**Background**
A broadcast hire company flies cameras over stadium pitches and tracks. Four winches in the corners of the venue are in place. It needs the part that hangs in their ropes: a flying camera dolly with a remotely aimed camera. Twelve are needed a year.

**Goals**
- Carry 4.5 kg of camera, lens and accessories, and a fixed 0.2 kg VR camera that looks out of one side.
- Pan without end. Tilt from 80° up to straight down. Reach 100°/s on both within a second.
- Keep the horizon level while the ropes hold their attachment leaning up to 35°, fore and aft or sideways.
- Run for 7 hours at 150 W, from a 28.8 V supply.
- Weigh no more than 30 kg in flight.
- Batteries are changed without tools.

**Constraints**
- Ropes: 3 mm aramid with a single-mode fibre inside and its plug already fitted. The plug stays on. No knots, and no bend under load tighter than 30 mm radius.
- Each rope pulls up to 1.2 kN. Relative to the attachment's plane it leaves between level and 40° up, and up to 35° to either side of its diagonal.
- The winches accelerate the dolly by up to 5 m/s² in any direction.
- It must pass through a doorway: within a 700 mm circle in plan and 2 m high, however the camera is aimed, ropes aside.
- Batteries are the crews' V-mount packs: 14.4 V, 290 Wh, 1.65 kg, 100 × 164 × 76 mm.
- The camera body is 90 × 116 × 175 mm, about 430 mm long with lens and hood. It has 1/4-20 UNC threads 76 mm apart in its top and bottom.
- Outdoor use in rain and sun.
- Cost aim: 18,000 euros without camera, lens and ropes. Tooling must pay for itself within the first year's twelve.

The designer's answer:

**Keeping a long body upright in leaning ropes**

The energy comes first because it sets the heaviest lump. 7 h × 150 W is 1,050 Wh, and a pack holds 290, so I need four: two in series for 28.8 V, and two such pairs in parallel. That is 6.6 kg of battery, which has to go somewhere useful.

At 5 m/s² sideways a body that hangs freely leans by atan(5/9.81), about 27°. If I fix the whole dolly to the rope attachment and correct the horizon at the camera, the pan axis leans too. With the camera 0.72 m below the ropes, a 35° lean also swings it 0.41 m aside. I therefore level the whole body with a powered two-axis gimbal at the ropes, and put the mass centre almost on its axes so that acceleration hardly turns it.

The batteries do the balancing. The camera cradle hangs 0.72 m under the gimbal. With a 3.8 kg camera outfit it weighs about 5.3 kg, which makes 3.8 kg m; the full 4.5 kg payload takes it to 6 kg. The packs sit 0.575 m above it: 6.6 × 0.575 is also 3.8 kg m. Packs on the outside of the frame would be easier to reach, but 560 + 2 × (76 + 14) makes 740 mm, over the 700 allowed. So the stack is a battery drum, a gimbal, a drum for electronics and pan drive, a yoke and a cradle. A rectangular frame of 560 × 860 mm ties the first three together, and the yoke hangs from it.

The frame is 40 × 40 × 2 mm 6063 tube. The cables run inside it, through a 22 mm bore in each corner block. In 30 mm tube the block's spigot would be 25.7 mm across, with under 2 mm of wall round that bore.

**Holding a rope that can't be knotted or threaded**

Each rope winds 4¾ turns round a 70 mm drum, so its inside bends at 35 mm. At a friction of 0.1 the turns leave 1,200 / e^(0.1 × 2π × 4.75) = 61 N, which a lined jaw takes. A plain clamp would have to squeeze the full 1.2 kN out of a rope with glass in it. The holder is open at its tip, so the rope is wound on in place. Each turn leads the plug between drum and hinge, a gap of 21 by about 13 mm with the holder raised.

Each holder hinges from −5° to 45° on a knuckle that swivels ±40°. The swivel pin is the hardest worked of the two 8 mm pins. At 45° the upward pull of 849 N, 20 mm out, puts 849 × 20 / 27 = 630 N on one support, and the horizontal share adds about 420 N. At 8.3 mm from the bush that bends the pin by 8.7 N m, or about 176 MPa. Tempered 420 stainless (QT800) carries it, as it yields at 600 MPa.

The swivels stand 58 mm from the centre because the ropes are all that holds the dolly in yaw. At 200 N of horizontal pull each they give 4 × 200 × 0.058 = 46 N m per radian. Longer arms run out of room: when the hub leans, the low holders dip into the ring. They reach about 170 mm, and the ring's slanting tubes begin at 181.

**Gimbal**

The ring is an octagon, 450 mm across flats, between uprights 480 mm apart. Cut from one plate it would start as 0.45² × 0.03 × 2,700 = 16 kg of aluminium, which the cost aim rules out. Four sawn 30 mm tubes join four milled bars instead, with a spring pin at each knee to keep it flat.

The inner axis carries about 33 kg at full payload. With the mass centre then an estimated 40 mm under the axes, 5 m/s² asks for 33 × 5 × 0.04 = 6.6 N m. Each axis has two 5.5 N m planetary gear motors, one at each end, 11 N m together. One larger motor would leave its gear play in the picture; two can be set lightly against each other. Each pivot runs in a single 6001 bearing per block, so a pair of blocks can't bind its shaft. Rubber-faced stops end both axes at ±40°.

The outer pivots are clamped on the uprights, not bolted through, so the gimbal can slide up or down a few millimetres to trim the balance.

**Aiming the camera**

Everything under the pan bearing weighs 10 kg at full payload and lies within 0.3 m of the axis. Reaching 100°/s in a second takes at most 10 × 0.3² × 1.75 = 1.6 N m. A frameless 1.25 N m motor drives through an 18 to 80 tooth belt and gives 5.4 N m. Driving directly, the same motor would be past its rated torque at 1.6 N m, and a larger one would have to fit round the hollow shaft. The reaction yaws the dolly by about 1.6 / 46 rad, or 2°, and twice that at the peak of its swing, so the pan is ramped over roughly one swing of the frame, estimated at a second.

The hollow shaft hangs in two 7005 angular contact bearings, back to back, with the cables and a slip ring on its axis. The pulley is wider than the bearing housing, so it would catch the head if a bearing broke up.

Tilt needs at most 6 × 0.27² × 1.75 = 0.8 N m to accelerate, and 6 × 14.8 × 0.01 = 0.9 N m more if the cradle sits 10 mm out of balance while the winches lift at 5 m/s². A size 11 strain wave set, 100 to 1, gives 5 N m without the play that a single planetary gearbox would show through a long lens. It sits in the left end of the yoke; an encoder sits in the right.

The camera is held top and bottom between two rails. Slots in the cheeks, rails and plates set it in all three directions for balance.

**Making twelve a year**

Nearly every metal piece comes from stock tube, laser-cut plate, turned bar or small milled blocks, and pieces repeat: six identical corner blocks and six servo boards of one layout. Laser-cut plates are 6061, or 7075 at the rope hub, its holders and the cradle's cheeks; thin sheet is 5052.

The upper cover is a plain round shell, so it is spun from 1 mm 5052 over one former. The lower cover can't be one piece, because the gimbal stays clamped above it. Its two halves need a lapped seam and feet, so I print them in PA12 powder. Moulds at even 12,000 euros a pair would put 1,000 euros on each dolly.

**Cables, assembly and service**

Power and data run down inside the uprights to the lower drum. One loom climbs from there to the ring, and the slip ring feeds the head. A sprung coil in each fibre's tail takes up the hub's lean. Coil and tail bend to a 12 mm radius, so the coil must be bend-insensitive fibre, and the loss in your ropes' own fibre has to be measured. The stop button cuts only the drive supply, so the camera stays on.

The lower cross tube gets its base, pan drive and boards first. Then the frame closes, the finished gimbal slides in between the uprights and is clamped, and the battery drum and head follow. The lower cover goes on last, with four screws from below. For a battery change the gimbal is locked by two hand plungers, two rubber latches free the cover, and the packs slide up.

**What meets the brief and what doesn't**

- Flying mass: missed. Frame 18.3, ring 4.8, hub 1.9, yoke 4.0 and cradle 5.3 make an estimated 34.3 kg, and 35 kg at full payload. The ring and the four packs account for much of it. Packs, payload and VR camera are fixed, so the other 35 − 6.6 − 4.5 − 0.2 = 23.7 kg must lose 5 kg, plus whatever the rope guards named below add; how far tubes, bars and plates can be thinned has to be worked out, and it will cost milling time.
- Payload: met on drive torque, as worked above.
- VR camera: met, screwed to the front of the lower cover.
- Run time: met with new packs, 1,160 / 150 = 7.7 h at 28.8 V. Age and cold may take only 9% of that, so a capacity at which packs are retired has to be worked out, and a cold run tested.
- Pan: met, endless. Tilt: met, 92° up and 102° down to the stops.
- Speed: to be tested with the lens fitted. Both drives are rated for 120°/s and have the torque to reach 100°/s in a second.
- Level horizon: range met at ±40°. Accuracy is to be tested.
- Rope angles: met one at a time, −5° to 45° and ±40°. Combined at their ends they are missed: near full lean and full swivel a rope reaches an upright or the upper drum, and the winch control must keep out of there. A loaded rope can be cut on a bare edge and drop the dolly, so uprights and drum also need fixed guards, rounded to more than 30 mm radius, on which a rope may bear; their room beside the ring, their weight and, as they sit above the gimbal's axes, the balance with them on have to be worked out. Beyond 35° of lean a slack holder can brush the ring.
- Rope pull: met at the pins. Knuckle, cheeks and the hub with its cap have to be worked out. Jaw grip and a proof pull on the whole holder are to be tested.
- Rope bend, plug and no knots: met, 35 mm, if your plug is no thicker than the 8 mm drawn.
- Acceleration: met on levelling torque, 6.6 of 11 N m, if the mass centre lies where I estimate it; to be tested.
- Size: met, about 590 mm across and 1.71 m high at the worst tilt.
- V-mount packs and camera threads: met. Battery change without tools: met.
- Rain and sun: to be tested. The ring's motors and encoders stand in the open with no sealing specified, and first need sealed types or hoods.
- Cost: not costed. Sawn tube, repeated pieces and unmoulded covers serve it. Quotes must also show whether the upper cover's former pays for itself within the twelve.

Two weak spots remain. Without its lens the dolly is top-heavy, so both locks must go in before camera or lens come off. In case one is forgotten, a two-pole relay on each levelling motor's servo board is to short the windings whenever the drive supply is off, so that the dolly can only lean over slowly; how slowly has to be tested. The relay opens only above 20 V, so a motor that the lean turns can't hold it open. The pan and tilt boards leave its place empty. No axis has a brake, so a power cut leaves only balance and friction to hold the camera's aim; whether they do at 5 m/s² is also to be tested.

The model that follows doesn't yet have the rope guards, the relays, the sealing of the ring's motors and encoders or the lighter parts. The guards and the test of the shorted motors hold up its release, because people work under and beside it. The weight does too, unless your winches can fly 35 kg and the guards: can they? And can their control bar the combined rope angles? Until you confirm that, this miss stays open.

design.py (build123d, millimetres) builds the pieces and their assembly, and ends with product, the parts list, where each made piece names the folder of its shop programs. Its other words: bodies: what moves as one, the first standing still; joins: how the copies of a body hold; joints: a tree, each at 0 in the pose drawn; stops: copies that meet at the end of a range; couples: gears, screws, belts and cables; cables: drawn only; order: each copy with the way it comes from, and how far; show: about six seconds of the product at work; stands: false if it is held, hung or bolted down; part_of: the larger machine; yearly: how many are made in a year; spec: the ratings, loads, sizes and flows of such a product; drives: what moves each axis; tools: tool points with their payload; unit: two parts of one bought reducer or screw. Part 1 of 4:

FILE: design.py
"""Four-rope camera dolly: rope hub, levelled two-axis gimbal, frame with two drums, pan and tilt head."""

import math

from build123d import *


# ---- Pose, degrees
RING_LEAN, HUB_LEAN, PAN, TILT = -13, 35, 32, -16
HOLDER_BEARINGS = (225, 315, 45, 135)  # round the hub
HOLDER_SWIVELS, HOLDER_RISES = (-28, -5, 4, 10), (19, 36, 40, 6)  # off those bearings; above the hub's plane
GIMBAL_SWING, SWIVEL_SWING, HOLDER_LOW, HOLDER_HIGH, TILT_UP, TILT_DOWN = 40, 40, -5, 45, 92, -102  # to the stops; the swings are to either side

# ---- Heights, from the lowest edge of the lens hood
TILT_Z = 144
YOKE_TOP = TILT_Z + 324
FRAME_FOOT = YOKE_TOP + 15
GIMBAL_Z = FRAME_FOOT + 380

# ---- Frame
TUBE, WALL = 40, 2
FRAME_WIDTH, FRAME_HEIGHT = 560, 860
FRAME_TOP = FRAME_FOOT + FRAME_HEIGHT
FRAME_INNER = FRAME_WIDTH / 2 - TUBE
SPIGOT_PLAY, SPIGOT_LENGTH, SPIGOT_SCREWS, SPIGOT_RELIEF = 0.15, 50, (8, 40), 3.2
CORNER_WAY, CORNER_WAY_OFFSET, CORNER_WAY_PAST = 22, 17, 11  # cable way through each corner
CABLE_HOLE, BASE_WAY_X, TRAY_WAY_X, BASE_SCREW_X, TRAY_SCREWS_X = 20, 62, 30, 148, (-150, -110, 110, 150)
GROMMET_HOLE, LOOM_X, LOOM, LOOM_AT, LOOM_TIES = 14, 178, 12, (-19, -21), (-55, 55)  # the last two: across and along a ring tube
ARM_TIES, UPRIGHT_TIE = (126, 166), -92  # over the tilt axis; over the gimbal's
CLAMP_TOP, CLAMP_BOTTOM, CLAMP_WIDTH, CLAMP_EARS, CLAMP_EAR = 30, -50, 50, 70, 16
CLAMP_PLATE, CLAMP_BACK, CLAMP_GAP = 11, 10, 1
CLAMP_FACE = FRAME_INNER - CLAMP_PLATE
CLAMP_SCREWS = [(x, y) for x in (-28, 28) for y in (CLAMP_TOP - CLAMP_EAR / 2, CLAMP_BOTTOM + CLAMP_EAR / 2)]

# ---- Gimbal ring and levelling drives
BAR, RING_HALF, RING_FLAT, AXIS_RISE = 30, 225, 148, 20  # the axes lie AXIS_RISE over the ring
RING_INNER = RING_HALF - BAR
RING_KNEE = RING_FLAT / 2 - BAR * math.tan(math.radians(22.5))
RING_TUBE = (RING_INNER - RING_KNEE) * math.sqrt(2)
RING_SPIGOT, RING_SCREW, SPOKE_SCREW, BAR_HOLE, BAR_HOLE_PITCH = 30, 17, 24, 14, 26
RING_PIN = 7  # from each knee's shoulder to the spring pin that keeps the ring flat
BEAM_NOTCH, BEAM_NOTCH_CORNER, BRACKET_END, FOOT_SCREW, FOOT_DOWEL = 38, 8, 100, 8, 10
BLOCK_WIDTH, BLOCK_TOP, BLOCK_LENGTH, OUTER_BLOCK, INNER_BLOCK = 36, 18, 22, 220, 32  # the last two: its open face
BLOCK_SCREWS, BLOCK_DOWELS, POST_DOWELS = 13, 4, 18  # behind that face, and behind the gearbox's
PIVOT, PIVOT_SHOULDER, PIVOT_STUB, STUB_LENGTH, STUB_FLAT = 12, 14, 8, 14, 3
PIN_FLANGE, PIN_FLANGE_THICK, PIN_CIRCLE, PIN_SHIM, SHIM_RANGE, PIN_SINK = 34, 5.5, 26, 1, 0.5, 5.5
POST_WIDTH, POST_TOP, POST_WALL, POST_SLEEVE, OUTER_MOTOR, INNER_MOTOR = 38, 21, 10, 25, 136, 117  # the last two: gearbox face
GEARBOX, GEARBOX_LENGTH, SERVO, SERVO_LENGTH, SERVO_BOSS, SERVO_SHAFT, SERVO_CIRCLE = 32, 43, 30, 45, 16, 21, 26
COUPLING, COUPLING_LENGTH, COUPLING_START, COUPLING_SCREW = 25, 34, 11, 5
STUB_ROOT = COUPLING_START + COUPLING_LENGTH + 1
TAIL_START, TAIL_LENGTH, TAIL_TOP, TAIL_LID, TAIL_FOOT = 196, 22, 20, 2, (13, 7)
TAIL_SCREWS = [(x, y) for x in (-13.5, 13.5) for y in (-15, 15)]
ENCODER_THICK, ENCODER_HUB, ENCODER_SCREW, PAN_ENCODER_SCREW = 8, 6, 13, 18

# ---- Gimbal stops and locks
STOP_DOWEL, STOP_SLEEVE, RING_STOP_RADIUS, RING_STOP_DEPTH, TONGUE_END, TONGUE_HOLE = (6, 26), (10, 14), 77, 12, -79, 24
BUFFER, BUFFER_HIGH, BUFFER_HOLE, BUFFER_Z = 12, 4, 6, -41
INDEX_PLUNGER_D = 10  # body's thread
INDEX_PLUNGER_PITCH = 1  # thread pitch, fine
INDEX_PLUNGER_PIN = 5  # pin diameter, hardened, -0.02 to -0.05
INDEX_PLUNGER_TRAVEL = 5  # the pin stands out by, and draws back by
INDEX_PLUNGER_THREAD = 17  # thread length under the hexagon
INDEX_PLUNGER_AF = 13  # hexagon across flats
INDEX_PLUNGER_HEX = 6  # hexagon height
INDEX_PLUNGER_KNOB = 21  # knob diameter
INDEX_PLUNGER_KNOBH = 20  # knob height
LOCK_HOLE, LOCK_GAP, LOCK_BOSS, OUTER_LOCK, INNER_LOCK, LOCK_LUG, LOCK_LUG_SCREWS = 5.2, 0.5, 19, (44, -25), (38, -47), 12, (-31, -43)

# ---- Rope hub and rope holders
HUB_BODY, HUB_BOTTOM, HUB_FLOOR, HUB_ARM, HUB_CAP, HUB_CAP_CIRCLE, HUB_HOLE, HUB_HOLE_AT = (26, 44), -13, 18, 16, 6, 84, 13, (27, 33)
SWIVEL_RADIUS, HINGE_Z, HINGE_PIN, HINGE_BUSH, BUSH_FLANGE, BUSH_PLAY = 58, 36, 8, 10, (15, 1), 0.15
KNUCKLE_HEIGHT, KNUCKLE_ARM, KNUCKLE_NOSE, KNUCKLE_BACK, KNUCKLE_FLAT = 18, 20, 17.5, 9, 7
FLOOR_TOP, POST_END = (HINGE_Z + s * (KNUCKLE_HEIGHT / 2 + BUSH_FLANGE[1] + BUSH_PLAY) for s in (-1, 1))
SPRING_PIN_D, SPRING_PIN_L, SPRING_PIN_WALL, SPRING_PIN_CHAMFER, SPRING_PIN_SLOT = 4, 26, 0.8, 0.75, 0.48  # ISO 8752
BALL, BALL_DROP, BALL_FLAT = 52, 80, 23
STEM, STEM_WIDTH, STEM_BOSS, STEM_BOW, STEM_HORN, STEM_SCREWS = 5, 12, 19, 54, 49, 17
STEM_FACE = HUB_BODY[1] / 2 + STEM
OUTER_LOCK_X, INNER_LOCK_Y = (face + LOCK_GAP + INDEX_PLUNGER_THREAD for face in (RING_HALF + SHIM_RANGE, STEM_FACE))  # where the plungers seat; the outer one clears the ring with the thinnest shim
ROPE, ROPE_TURNS, ROPE_EDGE, DRUM, DRUM_BORE, DRUM_LIP, DRUM_FLANGE, DRUM_CIRCLE, DRUM_X = 3, 4.75, 3, 70, 52, 56, 80, 63, 46
DRUM_Z = (DRUM + ROPE) / 2
HOLDER_GAP, HOLDER_CHEEK, HOLDER_ARM, HOLDER_HOLES = 21, 3, 18, (26, 36, 56, 66)
HOLDER_MIDDLE = HOLDER_GAP / 2 - ROPE_EDGE  # beside the rope's line
KNUCKLE_WIDTH = HOLDER_GAP - 2 * (BUSH_FLANGE[1] + BUSH_PLAY)
JAW, JAW_AT, JAW_SCREW, JAW_GROOVE, LINER = (22, 26, 8), (DRUM_X + DRUM_Z, -6), 6.5, 4.5, 5
TAIL_SIDE = HOLDER_GAP - ROPE_EDGE - JAW_GROOVE / 2
COUPLER, COUPLER_AT = (9, 44), (68, 86, 27)
FIBRE_TURNS, FIBRE_PITCH = 4, 3  # the sprung coil in each fibre's tail
STOP_RADIUS, STOP_ANGLE, STOP_SLOT = 13, (HOLDER_LOW + HOLDER_HIGH) / 2, SPRING_PIN_D + 0.4

# ---- Upper drum
COVER_SHEET, NOTCH = 1, 42
UPPER_RIM, UPPER_RADIUS, UPPER_HEIGHT, UPPER_TAPER, UPPER_CORNER, UPPER_CROWN = FRAME_TOP - 20, 188, 264, 5, 35, 8
TRAY_RADIUS, TRAY_THICK = 184.5, 3
TRAY_TOP = FRAME_TOP + TRAY_THICK
CORE, CORE_WALL, CORE_HEIGHT, CORE_LID, CORE_ROD, CORE_Y = 100, 3, 180, 3, 41, -6  # the last sets the batteries against the pan motor's weight
BATTERY, V_PLATE, V_PLATE_Z, V_SCREWS = (100, 164, 76), (86, 140, 14), 92, (60, 116)  # V-mount
V_CONTACT, V_CONTACTS = (3, 12, 2), [(-12, -60), (12, -60)]
CORE_WAY_Z, CORE_SLOT, CORE_SLOT_Y = 140, (44, 9), 43
LEAD_HOLE, LEADS_IN_TRAY, LEAD_IN_BOX, LEAD_IN_TUBE = 8, [(-40, -168), (-58, -162)], (47, 14), 130  # the last two on both sides
LATCH_SCREW, LATCH_FREE, LATCH_STRETCH = -8, 44, 4  # along the cover from its rim; between the strap's eyes
LATCH_STUD = LATCH_SCREW + LATCH_FREE + LATCH_STRETCH
LATCH_WIDTH, LATCH_TAB, LATCH_EYES, LATCH_EYE, LATCH_FOOT_SCREWS = 18, 16, (-4.5, 4.5), 5, (160, 174)  # the last: from the axis
BOX_SHEET, BOX_GAP = 1.5, 0.5
LINK_BOX, LINK_PILLAR, LINK_SOCKETS, LINK_SOCKET_Z, STOP_X, MAIN_X = (170, 74, 73), 74, (-27, -9, 9, 27), 22, 62, -62
LINK_SCREWS = [(-18, 17), (18, 17)]  # from the middle of the sockets

# ---- Lower drum and pan drive, all inside
LOWER_RIM, LOWER_RADIUS, LOWER_HEIGHT, LOWER_TAPER, LOWER_CORNER, LOWER_CROWN = FRAME_FOOT + 8, 166, 188, 3, 45, 8
BASE_RADIUS, BASE_THICK = 160, 4
BASE_Z = FRAME_FOOT + TUBE
BASE_TOP = BASE_Z + BASE_THICK
LOWER_WALL, LOWER_SEAM, LOWER_LAP, COVER_FOOT, COVER_FOOT_CIRCLE, INSERT = 2, 0.4, 8, (14, 12), 304, (5, 8)
VR_BEARING, VR_LENS, VR_SCREWS, VR_CABLE = 278, 86, (70, 102), 56  # round the drum; along the cover from its rim
PAN_BORE, PAN_JOURNAL, PAN_SHOULDER, PAN_TOP, PAN_FLANGE, PAN_FLANGE_THICK, PAN_PILOT = 13, 25, 30, 20, 52, 10, 20
PAN_LOWER, PAN_UPPER, PAN_NUT, PAN_THREAD_END, PAN_END = (BASE_TOP + z for z in (6, 34, 70, 80, 94))  # heights on the shaft
PAN_FLATS, PAN_THREAD_PITCH = TUBE - 1, 1.5
TAB_WASHER, TAB_SLOT, TAB_SLOT_DEPTH = 1.25, 6, 2.3  # for an MB5 washer
PAN_HOUSING, PAN_FOOT, PAN_FOOT_THICK, PAN_FOOT_SCREWS = 58, 84, 10, [(x, y) for x in (-34, 34) for y in (-11, 11)]
PAN_SCREWS = [(x, y) for x in (-17, 17) for y in (-11, 11)]
PAN_DOWEL, PAN_DOWELS, PAN_DOWEL_SLOT = (6, 14), [(0, -35.5), (0, 35.5)], (8, 6.3)
KEY, KEY_HEIGHT, KEY_LENGTH, KEY_Z, KEY_DEPTH = 8, 7, 18, BASE_TOP + 57, 4  # DIN 6885, for shafts of 22 to 30
BELT_PITCH, BELT_TEETH, BELT_WIDTH, BELT_Z, PINION_TEETH, WHEEL_TEETH = 5, 95, 15, BASE_TOP + 62, 18, 80
PAN_MOTOR, PAN_MOTOR_FLOOR, PAN_MOTOR_HEIGHT, PAN_STACK_Z, PAN_MOTOR_FOOT, PAN_CAP_CIRCLE, PAN_CAP = 83, 8, 43, 15, 60, 76.5, 4
PAN_STATOR, PAN_PINION_SHAFT, PAN_LEAD_Z = (70, 18, 28, 51, 0.6, 40, 2, 18, 20), 10, 36.5
PILLARS, PILLAR, DECK = [(-72, 30), (72, 30), (0, -78)], 95, 4
DECK_Z = BASE_TOP + PILLAR
SLIP_RING, SLIP_RING_LENGTH, SLIP_FLANGE, SLIP_CIRCLE, SLIP_ROTOR = 22, 40, 44, 35, 10
BOARD, BOARD_LIFT, BOARD_PITCH, BOARD_EDGE = 1.6, 8, 25, 4
SERVO_BOARD, CONTROL_BOARD, POWER_BOARD = (76, 46), (114, 52), (96, 70)
SERVO_STACK_X, CONTROL_Y, PLUG_SIDEWAYS, PLUG_UPRIGHT = 110, -114, 4, 11  # the last two: where a lead leaves, over its board
SERVO_PLUGS = {"bus": (-SERVO_BOARD[0] / 2, -9), "encoder": (-SERVO_BOARD[0] / 2, 6), "motor": (SERVO_BOARD[0] / 2, 0)}
CONTROL_PLUGS = {"drive": (-47, 8), "camera": (-35, 20), "head": (-19, 20), **{f"servo {k}": (12 * k - 5, 20) for k in range(5)}, "link": (43, -8), "VR": (27, -19), "brake": (-50, -9)}
POWER_PLUGS = {**{f"battery {k}": p for k, p in enumerate([(26, 24), (7, -21), (-8, -21), (11, 24)])}, "drive": (-32, -4), "camera": (-30, 12), "12 V": (-42, 12), "main": (41, 6), "stop": (41, -8)}
XT30_PITCH, XT60_PITCH, XT60_HIGH = 5, 7.2, 15
RESISTOR, RESISTOR_HOLES, RESISTOR_FOOT, RESISTOR_LUG, RESISTOR_AT = (49, 28, 15), [(-19.85, -10.7), (19.85, 10.7)], 2.5, 10, (-80, -78)

# ---- Yoke and tilt drive
YOKE_WIDTH = 500
YOKE_INNER = YOKE_WIDTH / 2 - TUBE
PAD, PAD_WAY = (60, 35, 6), 16
HEAD_BOX, HEAD_BOX_Z, HEAD_PILLAR, HEAD_BOARD_X, HEAD_WAY_X, HEAD_MODULE_X = (236, 56, 53), YOKE_TOP - 19, 110, -46, 8, 60
HEAD_WAY_Z = YOKE_TOP - 26
TILT_BLOCK, TILT_BLOCK_TOP, TILT_BLOCK_START, TILT_CORNER_SCREW = 52, 30, 203, 20.5
TILT_BLOCK_LENGTH = YOKE_WIDTH / 2 - TILT_BLOCK_START
ARM_LENGTH = YOKE_TOP - TUBE - TILT_Z - TILT_BLOCK_TOP
ARM_WAY, ARM_GROMMETS, DRAIN, DRAIN_Z = 82, (3.5, 8), 5, 7  # cable hole and drain, above the arm's lower end
SUMP, SUMP_OFFSET, SUMP_DEPTH, SEALED_WAY, ENCODER_WAY, TILT_ENCODER_CASE = 18, 5, 46, 6.5, (8, 9), 28  # the encoder's way passes beside the drain
TILT_STOP_RADIUS, TILT_STOP_DEPTH, STRIKER_ANGLE = 25.5, 10, 194
TILT_LIP, TILT_JOURNAL, TILT_FLANGE, TILT_CIRCLE, TILT_PILOT = 2, 17, 40, 30, 12
CUP_FACE, CUP_DEPTH, CUP_BOSS, CUP_CIRCLE, CUP_ROOM, CUP_DOWEL = 218, 17.2, 2.35, 12.5, 29.5, (2, 6)  # strain wave set, size 11
SPLINE, SPLINE_WIDTH, SPLINE_CIRCLE, SPLINE_PITCH, WAVE_HUB = 40, 5, 35, 27.94, 3.6
SPLINE_SEAT, WAVE_SCREW_Z, WAVE_GROOVE = CUP_FACE + CUP_DEPTH, SPLINE_WIDTH + WAVE_HUB / 2, 4.2
TILT_STATOR, TILT_MOTOR, TILT_STACK, TILT_CAP, TILT_SPIGOT, TILT_LEAD = (40, 8, 15.2, 25.5, 0.4, 17, 1.5, 12, 14), 22, 7, 3, 5.5, 18.5
IDLE_COVER, IDLE_CIRCLE = 3, 20

# ---- Cradle and camera: x along the tilt axis, y along the lens
CHEEK_OUT, CHEEK = 186, 5
CHEEK_IN = CHEEK_OUT - CHEEK
CHEEK_FRONT, CHEEK_REAR, CHEEK_ARM, CHEEK_HOLE, CHEEK_COLUMNS, MAST, MAST_TOP = -56, -128, 48, 20, (-85, -112), (-106, -90), 174
CHEEK_WAY, LENS_DROP, RAIL_TRAVEL, PLATE_TRAVEL = -48, 11, 10, (-36, 2)  # the lens lies under the tilt axis, which balances the cradle
RAIL_Y, RAIL_THICK, RAIL_HEIGHT, RAIL_HOLE, RAIL_PITCH, RAIL_HOLES, RAIL_END_SCREW = -65, 10, 35, 22, 28, 12, 9
CAMERA_X, CAMERA_WIDTH, CAMERA_FRONT, CAMERA_REAR, CAMERA_BOTTOM, CAMERA_TOP = 36, 90, -4, -179, -42, 74
PLATE, PLATE_STUDS, PLATE_SLOT, PLATE_SINK, CAMERA_SCREWS = (44, 118, 8), (-70, 14), (26, 6.8), (12, 3.6), (RAIL_Y + 38, RAIL_Y - 38)
RAILS_Z = (CAMERA_BOTTOM - LENS_DROP - PLATE[2] - RAIL_HEIGHT / 2, CAMERA_TOP - LENS_DROP + PLATE[2] + RAIL_HEIGHT / 2)
LENS_END, LENS_FRONT, HOOD_START, HOOD_END, HOOD = 234, 100, 200, 250, (172, 134)
LENS_BOX, LENS_BOX_AT, LENS_BOX_SCREWS = (74, 42, 30), (-138, 80), [(-120, 90), (-108, 72)]
GYRO, GYRO_AT, GYRO_SCREWS = (52, 38, 20), (-142, -9), [(-122, -23), (-122, 5)]

# ---- Standard parts
PITCH = {2: 0.4, 2.5: 0.45, 3: 0.5, 4: 0.7, 5: 0.8, 6: 1, 8: 1.25, INDEX_PLUNGER_D: INDEX_PLUNGER_PITCH}
CLEAR = {2: 2.4, 2.5: 2.9, 3: 3.4, 4: 4.5, 5: 5.5, 8: 9}
CAP_HEADS = {2: (3.8, 1.5), 2.5: (4.5, 2), 3: (5.5, 2.5), 4: (7, 3), 5: (8.5, 4), 6: (10, 5)}
BUTTON_HEADS = {2.5: (4.7, 1.4, 1.5), 3: (5.7, 1.65, 2), 4: (7.6, 2.2, 2.5), 5: (9.5, 2.75, 3), 8: (14, 4.4, 5)}
NUTS = {4: (7, 5), 5: (8, 6.2)}
BEARINGS = {"685": (5, 11, 5), "6001": (12, 28, 8), "6803": (17, 26, 5), "6900": (10, 22, 6), "7005": (25, 47, 12)}
SEAT_GRIP, SEAT_PLAY, JOURNAL_GRIP = 0.01, 0.01, 0.005  # bearing seats N7, and H7 where the ring slides; journals k5
WAVE_WASHERS = {"685": (10.8, 8.6, 0.2, 0.8), "6900": (21.6, 17.8, 0.3, 1.2)}  # outside, inside, sheet and working height, behind those bearings
LEAD_IN, CENTRE_HOLE, DOWEL = 0.4, 2.8, (3, 8)
DOWEL_FIT, DOWEL_OVER = 0.02, 0.005  # reamed so much under where a dowel is driven in, and over where it slips; dowels are m6

X, Y, Z = Vector(1, 0, 0), Vector(0, 1, 0), Vector(0, 0, 1)
UP, DOWN = (Align.CENTER, Align.CENTER, Align.MIN), (Align.CENTER, Align.CENTER, Align.MAX)
BOTH = (-1, 1)


def spot(x, y, z, axis=Z, across=None):
    """A place whose z points along axis and whose x points across."""
    return Plane((x, y, z), across or (Y if abs(axis.X) > 0.5 else X), axis).location


def ring_of(circle, count, start=0):
    return [(circle / 2 * math.cos(a), circle / 2 * math.sin(a)) for a in (math.radians(start + 360 * k / count) for k in range(count))]


def corners(width, height):
    return [(x * width / 2, y * height / 2) for x in BOTH for y in BOTH]


def board_holes(size):
    return corners(size[0] - 2 * BOARD_EDGE, size[1] - 2 * BOARD_EDGE)


def on(points, z, axis=Z):
    return [spot(x, y, z, axis) for x, y in points]


def drill(places, d, depth, point=False):
    """Holes that go in against each place's z."""
    with Locations(*places):
        Cylinder(d / 2, depth, align=DOWN, mode=Mode.SUBTRACT)
        if point:
            with Locations((0, 0, -depth)):
                Cone(0, d / 2, d / 2 / math.tan(math.radians(59)), align=DOWN, mode=Mode.SUBTRACT)


def tap(places, m, depth):
    """Blind tapped holes, with the tap drill two pitches deeper."""
    drill(places, m, depth)
    drill(places, m - PITCH[m], depth + 2 * PITCH[m])


def seat(place, d, depth):
    """A bore with a lead-in."""
    drill([place], d, depth)
    with Locations(place):
        Cone(d / 2, d / 2 + LEAD_IN, LEAD_IN, align=DOWN, mode=Mode.SUBTRACT)


def centre_hole(place):
    with Locations(place):
        Cone(0, CENTRE_HOLE * math.tan(math.radians(30)), CENTRE_HOLE, align=DOWN, mode=Mode.SUBTRACT)


def section(points):
    with BuildSketch(Plane.XZ) as half:
        Polygon(*points, align=None)
    return half.sketch


def stepped(start, outside, inside=(), edge=LEAD_IN):
    """The half section of a turned piece: (diameter, end) from z = start upward, outside and inside, with its edges broken."""
    def run(steps):
        ends = [start, *(z for _, z in steps)]
        return [Vector(d / 2, z) for k, (d, _) in enumerate(steps) for z in ends[k:k + 2]]
    sharp = run(outside) + run(inside or [(0, outside[-1][1])])[::-1]
    points = []
    for a, b, c in zip(sharp[-1:] + sharp, sharp, sharp[1:] + sharp[:1]):
        if b.X > 0 and (b - a).cross(c - b).Z > 0 and min((b - a).length, (c - b).length) > 2.2 * edge:
            points += [b + (a - b).normalized() * edge, b + (c - b).normalized() * edge]
        else:
            points.append(b)
    return section([(p.X, p.Y) for p in points])


def tube_section(size, wall):
    with BuildSketch() as square:
        RectangleRounded(size, size, 1)
        Rectangle(size - 2 * wall, size - 2 * wall, mode=Mode.SUBTRACT)
    return square.sketch


def spigot_outline(tube, length):
    """A spigot from y = 0 toward -y for that tube, with a lead-in; and the reliefs at its shoulder."""
    half = tube / 2 - WALL - SPIGOT_PLAY
    with BuildSketch() as spigot:
        Polygon((-half, 0), (-half, 1 - length), (1 - half, -length), (half - 1, -length), (half, 1 - length), (half, 0), align=None)
        with Locations(*[(s * half, -SPIGOT_RELIEF) for s in BOTH]):
            Circle(SPIGOT_RELIEF, mode=Mode.SUBTRACT)
    return spigot.sketch


# ---- Frame. Its tubes lie along x about their middle.

def spigot_holes(length, ends=BOTH):
    drill([spot(s * (length / 2 - x), -TUBE / 2, 0, -Y) for s in ends for x in SPIGOT_SCREWS], CLEAR[5], TUBE)


def inside_screws(points, m, access, size=TUBE):
    """Screws that bear on the top wall from inside, reached through the bottom wall."""
    drill(on(points, size / 2), CLEAR[m], WALL)
    drill(on(points, -size / 2, -Z), access, WALL)


def make_upright():
    with BuildPart() as tube:
        extrude(Plane.YZ * tube_section(TUBE, WALL), FRAME_HEIGHT / 2 - TUBE, both=True)
        spigot_holes(FRAME_HEIGHT - 2 * TUBE)
    return tube.part


def make_upper_cross_tube():
    with BuildPart() as tube:
        extrude(Plane.YZ * tube_section(TUBE, WALL), FRAME_INNER, both=True)
        spigot_holes(2 * FRAME_INNER)
        inside_screws([(x, 0) for x in TRAY_SCREWS_X], 5, 10)
        drill(on([(s * TRAY_WAY_X, 0) for s in BOTH], TUBE / 2), CABLE_HOLE, TUBE)
        drill(on([(s * LINK_PILLAR, 0) for s in BOTH], -TUBE / 2, -Z), CLEAR[4], WALL)
        drill(on([(s * LINK_PILLAR, 0) for s in BOTH], TUBE / 2), 8, WALL)
        drill(on([(s * LEAD_IN_TUBE, 0) for s in BOTH], -TUBE / 2, -Z), LEAD_HOLE, WALL)
    return tube.part


def make_lower_cross_tube():
    with BuildPart() as tube:
        extrude(Plane.YZ * tube_section(TUBE, WALL), FRAME_INNER, both=True)
        spigot_holes(2 * FRAME_INNER)
        drill([spot(0, 0, TUBE / 2)], PAN_SHOULDER + 2, TUBE)
        inside_screws(PAN_FOOT_SCREWS + [(s * BASE_SCREW_X, 0) for s in BOTH], 5, 10)
        drill(on([(s * BASE_WAY_X, 0) for s in BOTH], TUBE / 2), CABLE_HOLE, WALL)
        drill([spot(LOOM_X, 0, TUBE / 2)], GROMMET_HOLE, WALL)
    return tube.part


def make_corner_block():
    """The frame's inner corner is the origin; one spigot points to -y and one to -x."""
    legs, half = (Pos(TUBE / 2, 0), Pos(0, TUBE / 2) * Rot(0, 0, -90)), TUBE / 2 - WALL - SPIGOT_PLAY
    with BuildPart() as block:
        with BuildSketch():
            Polygon((0, 0), (TUBE, 0), (TUBE, 1), (1, TUBE), (0, TUBE), align=None)
        extrude(amount=TUBE / 2, both=True)
        for leg in legs:
            extrude(leg * spigot_outline(TUBE, SPIGOT_LENGTH), half, both=True)
        drill([leg * Pos(0, -y, half) for leg in legs for y in SPIGOT_SCREWS], 5, 2 * half)
        drill([spot(CORNER_WAY_OFFSET, -SPIGOT_LENGTH, 0, -Y), spot(-SPIGOT_LENGTH, CORNER_WAY_OFFSET, 0, -X)], CORNER_WAY, SPIGOT_LENGTH + CORNER_WAY_PAST, True)
    return block.part


def clamp_outline():
    with BuildSketch() as outline:
        with Locations((0, (CLAMP_TOP + CLAMP_BOTTOM) / 2)):
            RectangleRounded(CLAMP_EARS, CLAMP_TOP - CLAMP_BOTTOM, 2)
            with Locations(*[(s * (CLAMP_WIDTH / 2 + 10), 0) for s in BOTH]):
                RectangleRounded(20, CLAMP_TOP - CLAMP_BOTTOM - 2 * CLAMP_EAR, 5.5, mode=Mode.SUBTRACT)
    return outline.sketch


def clamp_plate(lock):
    """Its tongue, behind the upright, stops the ring both ways."""
    with BuildPart() as plate:
        with BuildSketch() as outline:
            add(clamp_outline())
            with Locations((0, TONGUE_END)):
                RectangleRounded(TUBE, 2 * (CLAMP_BOTTOM - TONGUE_END), 2, align=(Align.CENTER, Align.MIN))
            inner = [(s * TUBE / 2, CLAMP_BOTTOM, 0) for s in BOTH]
            if lock:
                top = OUTER_LOCK[1] + LOCK_BOSS / 2 + 1
                with Locations((0, CLAMP_BOTTOM)):
                    RectangleRounded(OUTER_LOCK[0] + LOCK_BOSS / 2 + 1, top - CLAMP_BOTTOM, LOCK_BOSS / 2, align=Align.MIN)
                inner.append((CLAMP_WIDTH / 2, top, 0))
            fillet([outline.vertices().sort_by_distance(p)[0] for p in inner], 5.5)
        extrude(amount=CLAMP_PLATE)
        drill(on(CLAMP_SCREWS, CLAMP_PLATE), 5, CLAMP_PLATE)
        drill([spot(0, 0, CLAMP_PLATE)], PIVOT, CLAMP_PLATE)
        drill([spot(0, CLAMP_BOTTOM, CLAMP_PLATE)], TONGUE_HOLE, CLAMP_PLATE)
        drill(on(ring_of(PIN_CIRCLE, 4, 45), CLAMP_PLATE), CLEAR[4], CLAMP_PLATE)
        drill(on(ring_of(PIN_CIRCLE, 4, 45), CLAMP_PLATE), 8, PIN_SINK)
        if lock:
            with Locations(OUTER_LOCK):
                Cylinder(LOCK_BOSS / 2 - 1, OUTER_LOCK_X - CLAMP_FACE, align=UP)
                Hole(INDEX_PLUNGER_D / 2)
    return plate.part


def make_clamp_plate():
    return clamp_plate(False)


def make_lock_plate():
    """The right clamp plate, with an ear behind the upright for the index plunger, M10 x 1."""
    return clamp_plate(True)


def make_pivot_shim():
    """Under a pivot pin's flange. Cut from 0.5, 0.8, 1, 1.2 or 1.5 sheet to suit the frame as measured, so that the clamps put no thrust on the bearings."""
    with BuildPart() as shim:
        Cylinder(PIN_FLANGE / 2, PIN_SHIM, align=UP)
        Hole(PIVOT / 2 + 0.25)
        drill(on(ring_of(PIN_CIRCLE, 4, 45), PIN_SHIM), CLEAR[4], PIN_SHIM)
    return shim.part


def make_clamp_cap():
    depth = TUBE - CLAMP_GAP
    with BuildPart() as cap:
        extrude(clamp_outline(), depth + CLAMP_BACK)
        Box(TUBE + 0.4, 4 * CLAMP_EARS, depth, align=UP, mode=Mode.SUBTRACT)
        drill(on(CLAMP_SCREWS, depth + CLAMP_BACK), CLEAR[5], depth + CLAMP_BACK)
        drill(on(CLAMP_SCREWS, depth + CLAMP_BACK), 10, 4)
    return cap.part


def stub_flat(root, way):
    with Locations((0, STUB_FLAT, root + way * (2 + STUB_LENGTH / 2))):
        Box(PIVOT_STUB, PIVOT_STUB, STUB_LENGTH, align=(Align.CENTER, Align.MIN, Align.CENTER), mode=Mode.SUBTRACT)


def make_pivot_pin():
    """z is the distance from the gimbal's centre."""
    root, face = OUTER_MOTOR + STUB_ROOT, CLAMP_FACE - PIN_SHIM
    with BuildPart() as pin:
        revolve(stepped(root - STUB_LENGTH, [(PIVOT_STUB - 0.02, root), (PIVOT + JOURNAL_GRIP, OUTER_BLOCK), (PIVOT_SHOULDER, face - PIN_FLANGE_THICK), (PIN_FLANGE, face), (PIVOT - 0.02, face + 6)]), Axis.Z)
        drill(on(ring_of(PIN_CIRCLE, 4, 45), face), 4, PIN_FLANGE_THICK)
        stub_flat(root, -1)
        centre_hole(spot(0, 0, root - STUB_LENGTH, -Z))
    return pin.part


# ---- Gimbal ring

def knees():
    """Where the slanting tubes meet a ring bar; -y runs into the tube."""
    return [Pos(s * RING_KNEE, 0) * Rot(0, 0, s * 45) * Pos(s * BAR / 2, 0) for s in BOTH]


def ring_bar(holes):
    """The middle of the inner face is the origin, and +y points out of the ring."""
    half, shoulder = BAR / 2 - WALL - SPIGOT_PLAY, BAR / math.sqrt(2)
    side = [(RING_KNEE, 0), (RING_KNEE + shoulder, shoulder), (RING_FLAT / 2, BAR)]
    with BuildPart() as bar:
        with BuildSketch():
            Polygon(*side, *[(-x, y) for x, y in side[::-1]], align=None)
        extrude(amount=BAR / 2, both=True)
        for place in (*knees(), Pos(0, 0)):
            extrude(place * spigot_outline(BAR, RING_SPIGOT), half, both=True)
        drill([k * Pos(0, -RING_SCREW, half) for k in knees()], 5, 2 * half)
        drill([k * Pos(0, -RING_PIN, half) for k in knees()], SPRING_PIN_D, 2 * half)
        drill([spot(half, -SPOKE_SCREW, 0, X)], 5, 2 * half)
        drill([k * spot(0, -RING_SPIGOT, 0, -Y) for k in (*knees(), Pos(0, 0))], BAR_HOLE, RING_SPIGOT, True)
        drill([spot(k * BAR_HOLE_PITCH, BAR, 0, Y) for k in holes], BAR_HOLE, BAR)
    return bar.part


def make_end_bar():
    with BuildPart() as bar:
        add(ring_bar(range(-2, 3)))
        drill(on([(s * TAIL_FOOT[0], TAIL_START + TAIL_FOOT[1] - RING_INNER) for s in BOTH], BAR / 2), CLEAR[3], BAR)
    return bar.part


def ring_stops():
    """Along a side bar and over the axis: their sleeves meet the clamp plate's tongue at full lean."""
    angle = math.radians(GIMBAL_SWING) + math.asin((TUBE + STOP_SLEEVE[0]) / 2 / RING_STOP_RADIUS)
    return [(s * RING_STOP_RADIUS * math.sin(angle), -RING_STOP_RADIUS * math.cos(angle)) for s in BOTH]


def make_side_bar():
    face, rise = OUTER_BLOCK - RING_INNER, AXIS_RISE + BAR / 2
    feet = [(s * FOOT_SCREW, face - BLOCK_SCREWS) for s in BOTH]
    with BuildPart() as bar:
        add(ring_bar((-2, -1, 1, 2)))
        drill(on(feet, BAR / 2), CLEAR[5], BAR)
        drill(on(feet, -BAR / 2, -Z), 10, 8)
        drill(on([(s * FOOT_DOWEL, face - BLOCK_DOWELS) for s in BOTH], BAR / 2), DOWEL[0] + DOWEL_FIT, DOWEL[1] / 2 + 1)
        drill([spot(x, BAR, z + rise, Y) for x, z in ring_stops()], STOP_DOWEL[0] - DOWEL_FIT, RING_STOP_DEPTH + 1)
        drill([spot(-OUTER_LOCK[0], BAR, OUTER_LOCK[1] + rise, Y)], LOCK_HOLE, INDEX_PLUNGER_TRAVEL + 1)
    return bar.part


def make_ring_tube():
    with BuildPart() as tube:
        extrude(Plane.YZ * tube_section(BAR, WALL), RING_TUBE / 2, both=True)
        drill(on([(s * (RING_TUBE / 2 - RING_SCREW), 0) for s in BOTH], BAR / 2), CLEAR[5], BAR)
        drill(on([(s * (RING_TUBE / 2 - RING_PIN), 0) for s in BOTH], BAR / 2), SPRING_PIN_D, BAR)
    return tube.part


def foot_holes(screws, m, dowels):
    """For the screws and dowels of what stands on a tube, at these places along it."""
    inside_screws([(screws, s * FOOT_SCREW) for s in BOTH], m, m + 4, BAR)
    points = [(dowels, s * FOOT_DOWEL) for s in BOTH]
    drill(on(points, BAR / 2), DOWEL[0] + DOWEL_FIT, WALL)
    drill(on(points, -BAR / 2, -Z), DOWEL[0] + 1, WALL)


def make_beam():
    """One tube right across the ring, so that its ends take no moment. Their top wall is notched: they come up under the end bars' spigots and carry them."""
    rise = AXIS_RISE + BAR / 2
    with BuildPart() as tube:
        extrude(Plane.YZ * tube_section(BAR, WALL), RING_INNER, both=True)
        with BuildSketch(Plane.XY.offset(BAR / 2)):
            with Locations(*[(s * RING_INNER, 0) for s in BOTH]):
                RectangleRounded(2 * BEAM_NOTCH, BAR - 2 * WALL, BEAM_NOTCH_CORNER)
        extrude(amount=-WALL, mode=Mode.SUBTRACT)
        drill([spot(s * (RING_INNER - SPOKE_SCREW), BAR / 2, 0, Y) for s in BOTH], CLEAR[5], BAR)
        for s in BOTH:
            foot_holes(s * (INNER_BLOCK + BLOCK_SCREWS), 5, s * (INNER_BLOCK + BLOCK_DOWELS))
            foot_holes(s * (INNER_MOTOR - POST_WALL / 2), 4, s * (INNER_MOTOR + POST_DOWELS))
        drill([spot(STEM_FACE - STEM / 2, BAR / 2, BUFFER_Z + rise, Y)], BUFFER_HOLE, BAR)
        for side, d in ((-1, CLEAR[4]), (1, 8)):
            drill([spot(INNER_LOCK_Y - LOCK_LUG / 2, side * BAR / 2, z + rise, Y * side) for z in LOCK_LUG_SCREWS], d, WALL)
    return tube.part


def make_bracket():
    """x is the distance from the gimbal's centre."""
    with BuildPart() as tube:
        extrude(Plane.YZ.offset(BRACKET_END) * tube_section(BAR, WALL), RING_INNER - BRACKET_END)
        drill([spot(RING_INNER - SPOKE_SCREW, BAR / 2, 0, Y)], CLEAR[5], BAR)
        foot_holes(OUTER_MOTOR + POST_WALL / 2, 4, OUTER_MOTOR - POST_DOWELS)
    return tube.part


def make_lock_lug():
    """On the beam's side, for the inner axis's index plunger, M10 x 1. The axis is the origin."""
    (x, y), r, top, low = INNER_LOCK, LOCK_BOSS / 2, LOCK_LUG_SCREWS[0] + 4.5, LOCK_LUG_SCREWS[1] - 5.5
    with BuildPart() as lug:
        with BuildSketch() as outline:
            Polygon((BAR / 2, top), (BAR / 2, low), (x - r, y - r), (x + r, y - r), (x + r, y + r), (x - r, top), align=None)
            fillet(outline.vertices().group_by(Axis.X)[-1], r - 1)
        extrude(amount=LOCK_LUG)
        drill([spot(x, y, LOCK_LUG)], INDEX_PLUNGER_D, LOCK_LUG)
        tap([spot(BAR / 2, z, LOCK_LUG / 2, -X) for z in LOCK_LUG_SCREWS], 4, 9.5)
    return lug.part


def pedestal(width, top, bevel):
    """The outline of what stands on the ring round an axis."""
    with BuildSketch() as outline:
        with Locations((0, (top - AXIS_RISE) / 2)):
            Rectangle(width, top + AXIS_RISE)
        chamfer(outline.vertices().group_by(Axis.Y)[-1], bevel)
    return outline.sketch


def foot_dowels(z):
    return [spot(s * FOOT_DOWEL, -AXIS_RISE, -z, -Y) for s in BOTH]


def make_bearing_block():
    """The open end of the seat is at z = 0. One bearing to a block, so that a pair of blocks can't bind its shaft."""
    _, d, width = BEARINGS["6001"]
    with BuildPart() as block:
        extrude(pedestal(BLOCK_WIDTH, BLOCK_TOP, 1.5), -BLOCK_LENGTH)
        seat(Pos(0, 0, 0), d - SEAT_GRIP, width)
        drill([Pos(0, 0, 0)], d - 4, width + 1)
        drill([Pos(0, 0, 0)], PIVOT + 4, BLOCK_LENGTH)
        tap([spot(s * FOOT_SCREW, -AXIS_RISE, -BLOCK_SCREWS, -Y) for s in BOTH], 5, 9.2)
        drill(foot_dowels(BLOCK_DOWELS), DOWEL[0] - DOWEL_FIT, DOWEL[1] / 2 + 1)
        tap(on([(s * ENCODER_SCREW, ENCODER_SCREW) for s in BOTH], -BLOCK_LENGTH, -Z), 3, 7)
    return block.part


def make_motor_post():
    """The gearbox bears on z = 0."""
    with BuildPart() as post:
        extrude(Plane.XY.offset(-POST_SLEEVE) * pedestal(POST_WIDTH, POST_TOP, 4), POST_SLEEVE + POST_WALL)
        seat(spot(0, 0, -POST_SLEEVE, -Z), GEARBOX + 0.5, POST_SLEEVE)
        drill([spot(0, 0, POST_WALL)], SERVO_BOSS, POST_WALL)
        drill(on(ring_of(SERVO_CIRCLE, 4), POST_WALL), CLEAR[3], POST_WALL)
        drill(on(ring_of(SERVO_CIRCLE, 4), POST_WALL), 6, 3.5)
        tap([spot(s * FOOT_SCREW, -AXIS_RISE, POST_WALL / 2, -Y) for s in BOTH], 4, 9.2)
        drill(foot_dowels(POST_DOWELS), DOWEL[0] - DOWEL_FIT, DOWEL[1] / 2 + 1)
    return post.part


def make_tail_guard():
    with BuildPart() as guard:
        extrude(pedestal(BLOCK_WIDTH, TAIL_TOP, 1), TAIL_LENGTH)
        seat(spot(0, 0, 0, -Z), SERVO + 0.5, TAIL_LENGTH)
        tap(on(TAIL_SCREWS, TAIL_LENGTH), 2.5, 7)
        tap([spot(s * TAIL_FOOT[0], -AXIS_RISE, TAIL_FOOT[1], -Y) for s in BOTH], 3, 6)
    return guard.part


def make_tail_lid():
    with BuildPart() as lid:
        extrude(pedestal(BLOCK_WIDTH, TAIL_TOP, 1), TAIL_LID)
        drill(on(TAIL_SCREWS, TAIL_LID), CLEAR[2.5], TAIL_LID)
    return lid.part


# ---- Rope hub and rope holders

SWIVELS = ring_of(2 * SWIVEL_RADIUS, 4, 45)
STOP_PIN = Pos(KNUCKLE_ARM, -HOLDER_MIDDLE, 0) * Rot(0, -STOP_ANGLE, 0) * spot(STOP_RADIUS, 0, 0, Y)
HINGE_ENDS = [spot(KNUCKLE_ARM, s * KNUCKLE_WIDTH / 2 - HOLDER_MIDDLE, 0, Y * s) for s in BOTH]
SWIVEL_ENDS = [spot(0, 0, s * KNUCKLE_HEIGHT / 2, Z * s) for s in BOTH]
JAW_SCREWS = [(JAW_AT[0] + s * JAW_SCREW, JAW_AT[1]) for s in BOTH]


def hub_cross(reach, corner):
    """Four arms on the diagonals."""
    with BuildSketch() as outline:
        for turn in (-45, 45):
            RectangleRounded(2 * reach, HUB_ARM, corner, turn)
        fillet(outline.vertices().sort_by_distance((0, 0, 0))[:4], 6.5)
    return outline.sketch


def hub_plate():
    return hub_cross(SWIVEL_RADIUS + HUB_ARM / 2, HUB_ARM / 2 - 0.5)


def make_rope_hub():
    """The long arms give the ropes their lever against the pan drive. Each knuckle swivels between the floor and the cap, and its arm's end is its stop."""
    with BuildPart() as hub:
        with BuildSketch(Plane.XY.offset(HUB_BOTTOM)):
            RectangleRounded(*HUB_BODY, 1)
        extrude(amount=HUB_FLOOR - HUB_BOTTOM)
        extrude(Plane.XY.offset(HUB_FLOOR) * hub_plate(), FLOOR_TOP - HUB_FLOOR)
        extrude(Plane.XY.offset(FLOOR_TOP) * hub_cross(SWIVEL_RADIUS - KNUCKLE_BACK - 0.01, 0.5), POST_END - FLOOR_TOP)
        drill([spot(0, HUB_BODY[1] / 2, 0, Y)], PIVOT_SHOULDER, HUB_BODY[1])
        drill([spot(HUB_BODY[0] / 2, 0, 0, X)], SPRING_PIN_D, HUB_BODY[0])
        drill([Rot(0, 0, a) * spot(HUB_HOLE_AT[0], HUB_ARM / 2, HUB_HOLE_AT[1], Y) for a in HOLDER_BEARINGS], HUB_HOLE, HUB_ARM)
        drill(on(SWIVELS, FLOOR_TOP), HINGE_PIN, FLOOR_TOP - HUB_FLOOR)
        tap(on(ring_of(HUB_CAP_CIRCLE, 4, 45), POST_END), 5, 11.5)
        tap([spot(x, HUB_BODY[1] / 2, z, Y) for x, z in corners(STEM_SCREWS, STEM_SCREWS)], 5, 12.5)
    return hub.part


def make_hub_cap():
    with BuildPart() as cap:
        extrude(hub_plate(), HUB_CAP)
        drill(on(SWIVELS, HUB_CAP), HINGE_PIN, HUB_CAP)
        drill(on(ring_of(HUB_CAP_CIRCLE, 4, 45), HUB_CAP), CLEAR[5], HUB_CAP)
        drill(on(ring_of(2 * HUB_HOLE_AT[0], 4, 45), HUB_CAP), HUB_ARM / 2, HUB_CAP)
    return cap.part


def make_knuckle():
    """It swivels about z and carries a holder's hinge, set aside so that the rope's line runs through the swivel. The two slanting flats at its back are its stops."""
    near, far, nose = KNUCKLE_WIDTH / 2 - HOLDER_MIDDLE, -KNUCKLE_WIDTH / 2 - HOLDER_MIDDLE, KNUCKLE_ARM + KNUCKLE_NOSE
    flat = [Vector(-KNUCKLE_BACK, y).rotate(Axis.Z, -SWIVEL_SWING) for y in (0, KNUCKLE_FLAT)]
    neck = (KNUCKLE_ARM - HOLDER_ARM / 2 - 1.5, near)
    with BuildPart() as knuckle:
        with BuildSketch() as outline:
            Polygon((0.5 - KNUCKLE_BACK, 0), *[(p.X, -p.Y) for p in flat], (neck[0], far), (nose, far), (nose, near), neck, (2, flat[1].Y), *[(p.X, p.Y) for p in flat[::-1]], align=None)
            fillet(outline.vertices().sort_by_distance((*neck, 0))[0], 3.2)
            fillet(outline.vertices().group_by(Axis.X)[-1], 1)
        extrude(amount=KNUCKLE_HEIGHT / 2, both=True)
        for ends, length in ((SWIVEL_ENDS, KNUCKLE_HEIGHT), (HINGE_ENDS, KNUCKLE_WIDTH)):
            for end in ends:
                seat(end, HINGE_BUSH, length)
        drill([STOP_PIN * Pos(0, 0, KNUCKLE_WIDTH / 2)], SPRING_PIN_D, KNUCKLE_WIDTH)
    return knuckle.part


def make_hub_shaft():
    root, journal = INNER_MOTOR - STUB_ROOT, PIVOT + JOURNAL_GRIP
    with BuildPart() as shaft:
        revolve(stepped(-root - STUB_LENGTH, [(PIVOT_STUB - 0.02, -root), (journal, -INNER_BLOCK), (PIVOT_SHOULDER - 0.02, INNER_BLOCK), (journal, root), (PIVOT_STUB - 0.02, root + STUB_LENGTH)]), Axis.Z)
        drill([spot(PIVOT_SHOULDER / 2, 0, 0, X)], SPRING_PIN_D, PIVOT_SHOULDER)
        for s in BOTH:
            stub_flat(s * root, s)
            centre_hole(spot(0, 0, s * (root + STUB_LENGTH), Z * s))
    return shaft.part


def make_stem():
    """It carries the ball round the beam. Its two horns meet the beam's buffers at full lean, and the index plunger locks it square."""
    inner, outer, rim = BAR / 2 + BUFFER_HIGH, BAR / 2 + BUFFER_HIGH + STEM_WIDTH, STEM_BOW + STEM_WIDTH
    horn = lambda s, reach: [Vector(s * x, y).rotate(Axis.Z, s * GIMBAL_SWING) for x, y in ((0, 0), (0, -STEM_BOSS), (inner, -STEM_BOSS), (inner, -reach), (outer, -reach), (outer, -STEM_WIDTH), (STEM_WIDTH, 8))[::s]]
    with BuildPart() as stem:
        with BuildSketch():
            Polygon((0, 0), (0, -2 * rim), *horn(1, 2 * rim)[4:6], align=None)
            Circle(STEM_BOW, mode=Mode.SUBTRACT)
            Polygon(*horn(1, rim), align=None)
            Circle(rim, mode=Mode.INTERSECT)
            Polygon(*horn(-1, STEM_HORN), align=None)
            Circle(STEM_BOSS - 0.5)
            SlotCenterPoint((0, -(rim + BALL_DROP - 2) / 2), (0, -BALL_DROP), 2 * CLEAR[8])
        extrude(amount=STEM)
        drill([spot(0, 0, STEM)], PIVOT_SHOULDER, STEM)
        drill(on(corners(STEM_SCREWS, STEM_SCREWS), STEM), CLEAR[5], STEM)
        drill([spot(*INNER_LOCK, STEM)], LOCK_HOLE, STEM)
        drill([spot(0, -BALL_DROP, STEM)], CLEAR[8], STEM)
    return stem.part


def drum_screws():
    return [(DRUM_X + x, DRUM_Z + y) for x, y in ring_of(DRUM_CIRCLE, 3, 30)]


def make_holder_cheek():
    """The hinge is the origin, and the rope leaves along +x."""
    with BuildPart() as cheek:
        with BuildSketch() as outline:
            SlotCenterPoint((JAW_AT[0] / 2, 0), (0, 0), HOLDER_ARM)
            with Locations((JAW_AT[0], JAW_AT[1] - JAW[1] / 2)):
                RectangleRounded(JAW[0], JAW[1] + HOLDER_ARM, 4, align=(Align.CENTER, Align.MIN))
            with Locations((DRUM_X, DRUM_Z)):
                Circle(DRUM_FLANGE / 2)
                Circle(DRUM_LIP / 2, mode=Mode.SUBTRACT)
            with Locations((STOP_RADIUS, 0)):
                Circle(HOLDER_ARM / 2 + 2.5)
            swing = HOLDER_HIGH - STOP_ANGLE - math.degrees((STOP_SLOT - SPRING_PIN_D - 0.04) / 2 / STOP_RADIUS)
            SlotArc(CenterArc((0, 0), STOP_RADIUS, -swing, 2 * swing, mode=Mode.PRIVATE), STOP_SLOT, mode=Mode.SUBTRACT)
        extrude(outline.sketch, HOLDER_CHEEK)
        drill([spot(0, 0, HOLDER_CHEEK)], HINGE_PIN, HOLDER_CHEEK)
        drill(on(JAW_SCREWS, HOLDER_CHEEK), CLEAR[4], HOLDER_CHEEK)
        drill(on([(x, 0) for x in HOLDER_HOLES], HOLDER_CHEEK), 7, HOLDER_CHEEK)
        drill(on(drum_screws(), HOLDER_CHEEK), CLEAR[3], HOLDER_CHEEK)
    return cheek.part


def make_rope_drum():
    """The rope's turns on it leave a twentieth of its pull to the jaw, at a radius that the fibre inside bears."""
    half = HOLDER_GAP / 2
    with BuildPart() as drum:
        revolve(stepped(-half - HOLDER_CHEEK, [(DRUM_LIP - 0.3, -half), (DRUM, half), (DRUM_LIP - 0.3, half + HOLDER_CHEEK)], [(DRUM_BORE, half + HOLDER_CHEEK)]), Axis.Z)
        drill(on(ring_of(DRUM_CIRCLE, 3, 30), half), 3, HOLDER_GAP)
    return drum.part


def make_rope_jaw():
    """Screwed home on the cheek, which is z = 0, it squeezes the liner by a quarter along the rope's tail, and can't crush the fibre."""
    with BuildPart() as jaw:
        with BuildSketch():
            RectangleRounded(*JAW[:2], 4)
        extrude(amount=-JAW[2])
        Box(LINER, JAW[1], JAW_GROOVE, align=DOWN, mode=Mode.SUBTRACT)
        drill(on([(s * JAW_SCREW, 0) for s in BOTH], 0), 4, JAW[2])
    return jaw.part

def clevis_pin(stack):
    """Grooved for a DIN 6799 clip, size 6."""
    grip = stack + 0.4
    with BuildPart() as pin:
        revolve(stepped(-2, [(12, 0), (HINGE_PIN - 0.04, grip), (6, grip + 0.8), (HINGE_PIN - 0.04, grip + 2.8)], edge=0.45), Axis.Z)
    return pin.part


def make_hinge_pin():
    return clevis_pin(HOLDER_GAP + 2 * HOLDER_CHEEK)


def make_swivel_pin():
    return clevis_pin(POST_END + HUB_CAP - HUB_FLOOR)



def cover_line(radius, height, taper, corner, crown, inset):
    """From the rim to the top: the ends and middles of wall, corner and crown, inset from the outside."""
    t = math.radians(taper)
    r, z = radius - (height - corner) * math.tan(t) - corner / math.cos(t), height - corner
    slope = 2 * math.atan(crown / r)
    dome = r / math.sin(slope) + corner - inset
    low = z - r / math.tan(slope)
    edge = lambda a: (r + (corner - inset) * math.cos(a), z + (corner - inset) * math.sin(a))
    top = lambda a: (dome * math.sin(a), low + dome * math.cos(a))
    return [(radius - inset / math.cos(t), 0), edge(t), edge(math.pi / 4), top(slope), top(slope / 2), top(0)]


def cover_section(sizes, *insets):
    outside, inside = (cover_line(*sizes, inset) for inset in insets)
    with BuildSketch(Plane.XZ) as half:
        with BuildLine():
            for p in (outside, inside):
                Line(*p[:2])
                ThreePointArc(*p[1:4])
                ThreePointArc(*p[3:])
            Line(outside[0], inside[0])
            Line(outside[-1], inside[-1])
        make_face()
    return half.sketch


UPPER_COVER = (UPPER_RADIUS, UPPER_HEIGHT, UPPER_TAPER, UPPER_CORNER, UPPER_CROWN)
LOWER_COVER = (LOWER_RADIUS, LOWER_HEIGHT, LOWER_TAPER, LOWER_CORNER, LOWER_CROWN)


def on_wall(cover, bearing, along):
    """A place on a cover's outside: z points out of the wall and y up along it."""
    return Rot(0, 0, bearing) * Pos(cover[0], 0, 0) * Rot(0, -cover[2], 0) * spot(0, 0, along, X)


def make_upper_cover():
    with BuildPart() as cover:
        revolve(cover_section(UPPER_COVER, 0, COVER_SHEET), Axis.Z)
        Box(3 * UPPER_RADIUS, NOTCH, 2 * (FRAME_TOP - UPPER_RIM), mode=Mode.SUBTRACT)
        drill([on_wall(UPPER_COVER, a, LATCH_STUD) * Pos(0, 0, 1) for a in (90, 270)], CLEAR[4], 4)
    return cover.part


def slab(y0, y1, z):
    """All of the lower drum between two planes, from z up."""
    return Pos(0, (y0 + y1) / 2, z) * Box(3 * LOWER_RADIUS, abs(y1 - y0), 2 * LOWER_HEIGHT, align=UP, mode=Mode.PRIVATE)


def cover_half(side):
    """The drum parts between the uprights."""
    floor, inner, (width, high) = BASE_TOP - LOWER_RIM, (COVER_FOOT_CIRCLE - COVER_FOOT[0]) / 2, COVER_FOOT
    wall = lambda z: (LOWER_RADIUS - 0.75 * LOWER_WALL - z * math.tan(math.radians(LOWER_TAPER)), z)
    with BuildPart() as half:
        revolve(cover_section(LOWER_COVER, 0, LOWER_WALL), Axis.Z)
        split(bisect_by=Plane((0, side * LOWER_SEAM / 2, 0), z_dir=Y * side))
        Box(3 * LOWER_RADIUS, NOTCH, 2 * (BASE_Z - LOWER_RIM), mode=Mode.SUBTRACT)
        for turn in (Rot(0, 0, side * a) for a in (45, 135)):
            extrude(turn * section([(inner, floor), wall(floor), wall(floor + 3 * high), (inner, floor + high)]), width / 2, both=True)
            drill([turn * spot(COVER_FOOT_CIRCLE / 2, 0, floor, -Z)], INSERT[0], INSERT[1] + 1)
    return half.part


def make_lower_cover():
    """The front half. Its lip lies under the rear half's edge and keeps the rain out of the seam."""
    lip, floor = 2 * LOWER_WALL, BASE_TOP - LOWER_RIM + 2
    with BuildPart() as cover:
        add(cover_half(-1))
        for inset, end in ((LOWER_WALL / 2, -LOWER_SEAM / 2), (LOWER_WALL + LOWER_SEAM, LOWER_LAP)):
            add(revolve(cover_section(LOWER_COVER, inset, lip), Axis.Z, mode=Mode.PRIVATE) & slab(-LOWER_LAP, end, floor))
        for z, d in (*[(z, CLEAR[4]) for z in VR_SCREWS], (VR_CABLE, 7)):
            drill([on_wall(LOWER_COVER, VR_BEARING, z) * Pos(0, 0, 1)], d, lip + 1)
    return cover.part


def make_rear_cover():
    return cover_half(1)


# ---- Upper drum

def make_tray():
    with BuildPart() as tray:
        Cylinder(TRAY_RADIUS, TRAY_THICK, align=UP)
        drill(on([(x, 0) for x in TRAY_SCREWS_X] + [(x, y + CORE_Y) for x, y in corners(2 * CORE_ROD, 2 * CORE_ROD)], TRAY_THICK), CLEAR[5], TRAY_THICK)
        drill(on([(0, s * y) for s in BOTH for y in LATCH_FOOT_SCREWS], TRAY_THICK), CLEAR[4], TRAY_THICK)
        drill(on([(s * TRAY_WAY_X, 0) for s in BOTH], TRAY_THICK), CABLE_HOLE, TRAY_THICK)
        drill(on([(s * LINK_PILLAR, 0) for s in BOTH], TRAY_THICK), 8, TRAY_THICK)
        drill(on(LEADS_IN_TRAY, TRAY_THICK), LEAD_HOLE, TRAY_THICK)
    return tray.part


def make_battery_core():
    with BuildPart() as core:
        extrude(tube_section(CORE, CORE_WALL), CORE_HEIGHT)
        faces = [Rot(0, 0, a) * spot(CORE / 2, 0, V_PLATE_Z, X) for a in range(0, 360, 90)]
        drill([f * Pos(x, y) for f in faces for x, y in corners(*V_SCREWS)], 3, CORE_WALL)
        drill([f * Pos(0, CORE_WAY_Z - V_PLATE_Z) for f in faces], 12, CORE_WALL)
    return core.part


def make_core_lid():
    with BuildPart() as lid:
        with BuildSketch():
            RectangleRounded(CORE + 4, CORE + 4, 4)
        extrude(amount=CORE_LID)
        drill(on(corners(2 * CORE_ROD, 2 * CORE_ROD), CORE_LID), CLEAR[5], CORE_LID)
        drill(on(board_holes(POWER_BOARD), CORE_LID), 3, CORE_LID)
        with BuildSketch():
            with Locations(*[(0, s * CORE_SLOT_Y) for s in BOTH]):
                SlotOverall(*CORE_SLOT)
        extrude(amount=CORE_LID, mode=Mode.SUBTRACT)
    return lid.part


def make_latch_foot():
    """x is the distance from the drum's axis and y the height over the cover's rim."""
    top, inner = FRAME_TOP - UPPER_RIM, LATCH_FOOT_SCREWS[0] - 7
    nose = lambda y: (UPPER_RADIUS - y * math.tan(math.radians(UPPER_TAPER)), y)
    with BuildPart() as foot:
        with BuildSketch() as side:
            Polygon((inner, top), (inner, top - 14), (TRAY_RADIUS - 12, -15), nose(-15), nose(-1), (TRAY_RADIUS - 2, -1), (TRAY_RADIUS - 2, top), align=None)
            fillet(side.vertices().sort_by_distance((TRAY_RADIUS - 2, -1, 0))[0], 3.2)
        extrude(amount=LATCH_WIDTH / 2, both=True)
        tap([spot(x, top, 0, Y) for x in LATCH_FOOT_SCREWS], 4, 8.5)
        tap([Rot(-90, 0, 0) * on_wall(UPPER_COVER, 0, LATCH_SCREW) * Pos(x, 0) for x in LATCH_EYES], 3, 7)
    return foot.part


def channel(width, height):
    """The section of a sheet folded to a U that stands on z = 0."""
    with BuildSketch(Plane.XZ) as folded:
        with Locations((0, height)):
            RectangleRounded(width, 2 * height, 2 * BOX_SHEET)
            RectangleRounded(width - 2 * BOX_SHEET, 2 * (height - BOX_SHEET), BOX_SHEET, mode=Mode.SUBTRACT)
        with Locations((0, 2 * height)):
            Rectangle(2 * width, 2 * height, mode=Mode.SUBTRACT)
    return folded.sketch


def box_shell(size):
    """The fixed half of a box: its back on z = 0, its long walls at both ends of x."""
    return channel(size[1], size[2]), size[0] / 2


def box_lid(size, pillar):
    with BuildPart() as lid:
        extrude(channel(size[0], size[2] - BOX_SHEET - BOX_GAP), size[1] / 2 - BOX_SHEET - BOX_GAP, both=True)
        drill(on([(s * pillar, 0) for s in BOTH], BOX_SHEET), CLEAR[4], BOX_SHEET)
    return lid.part
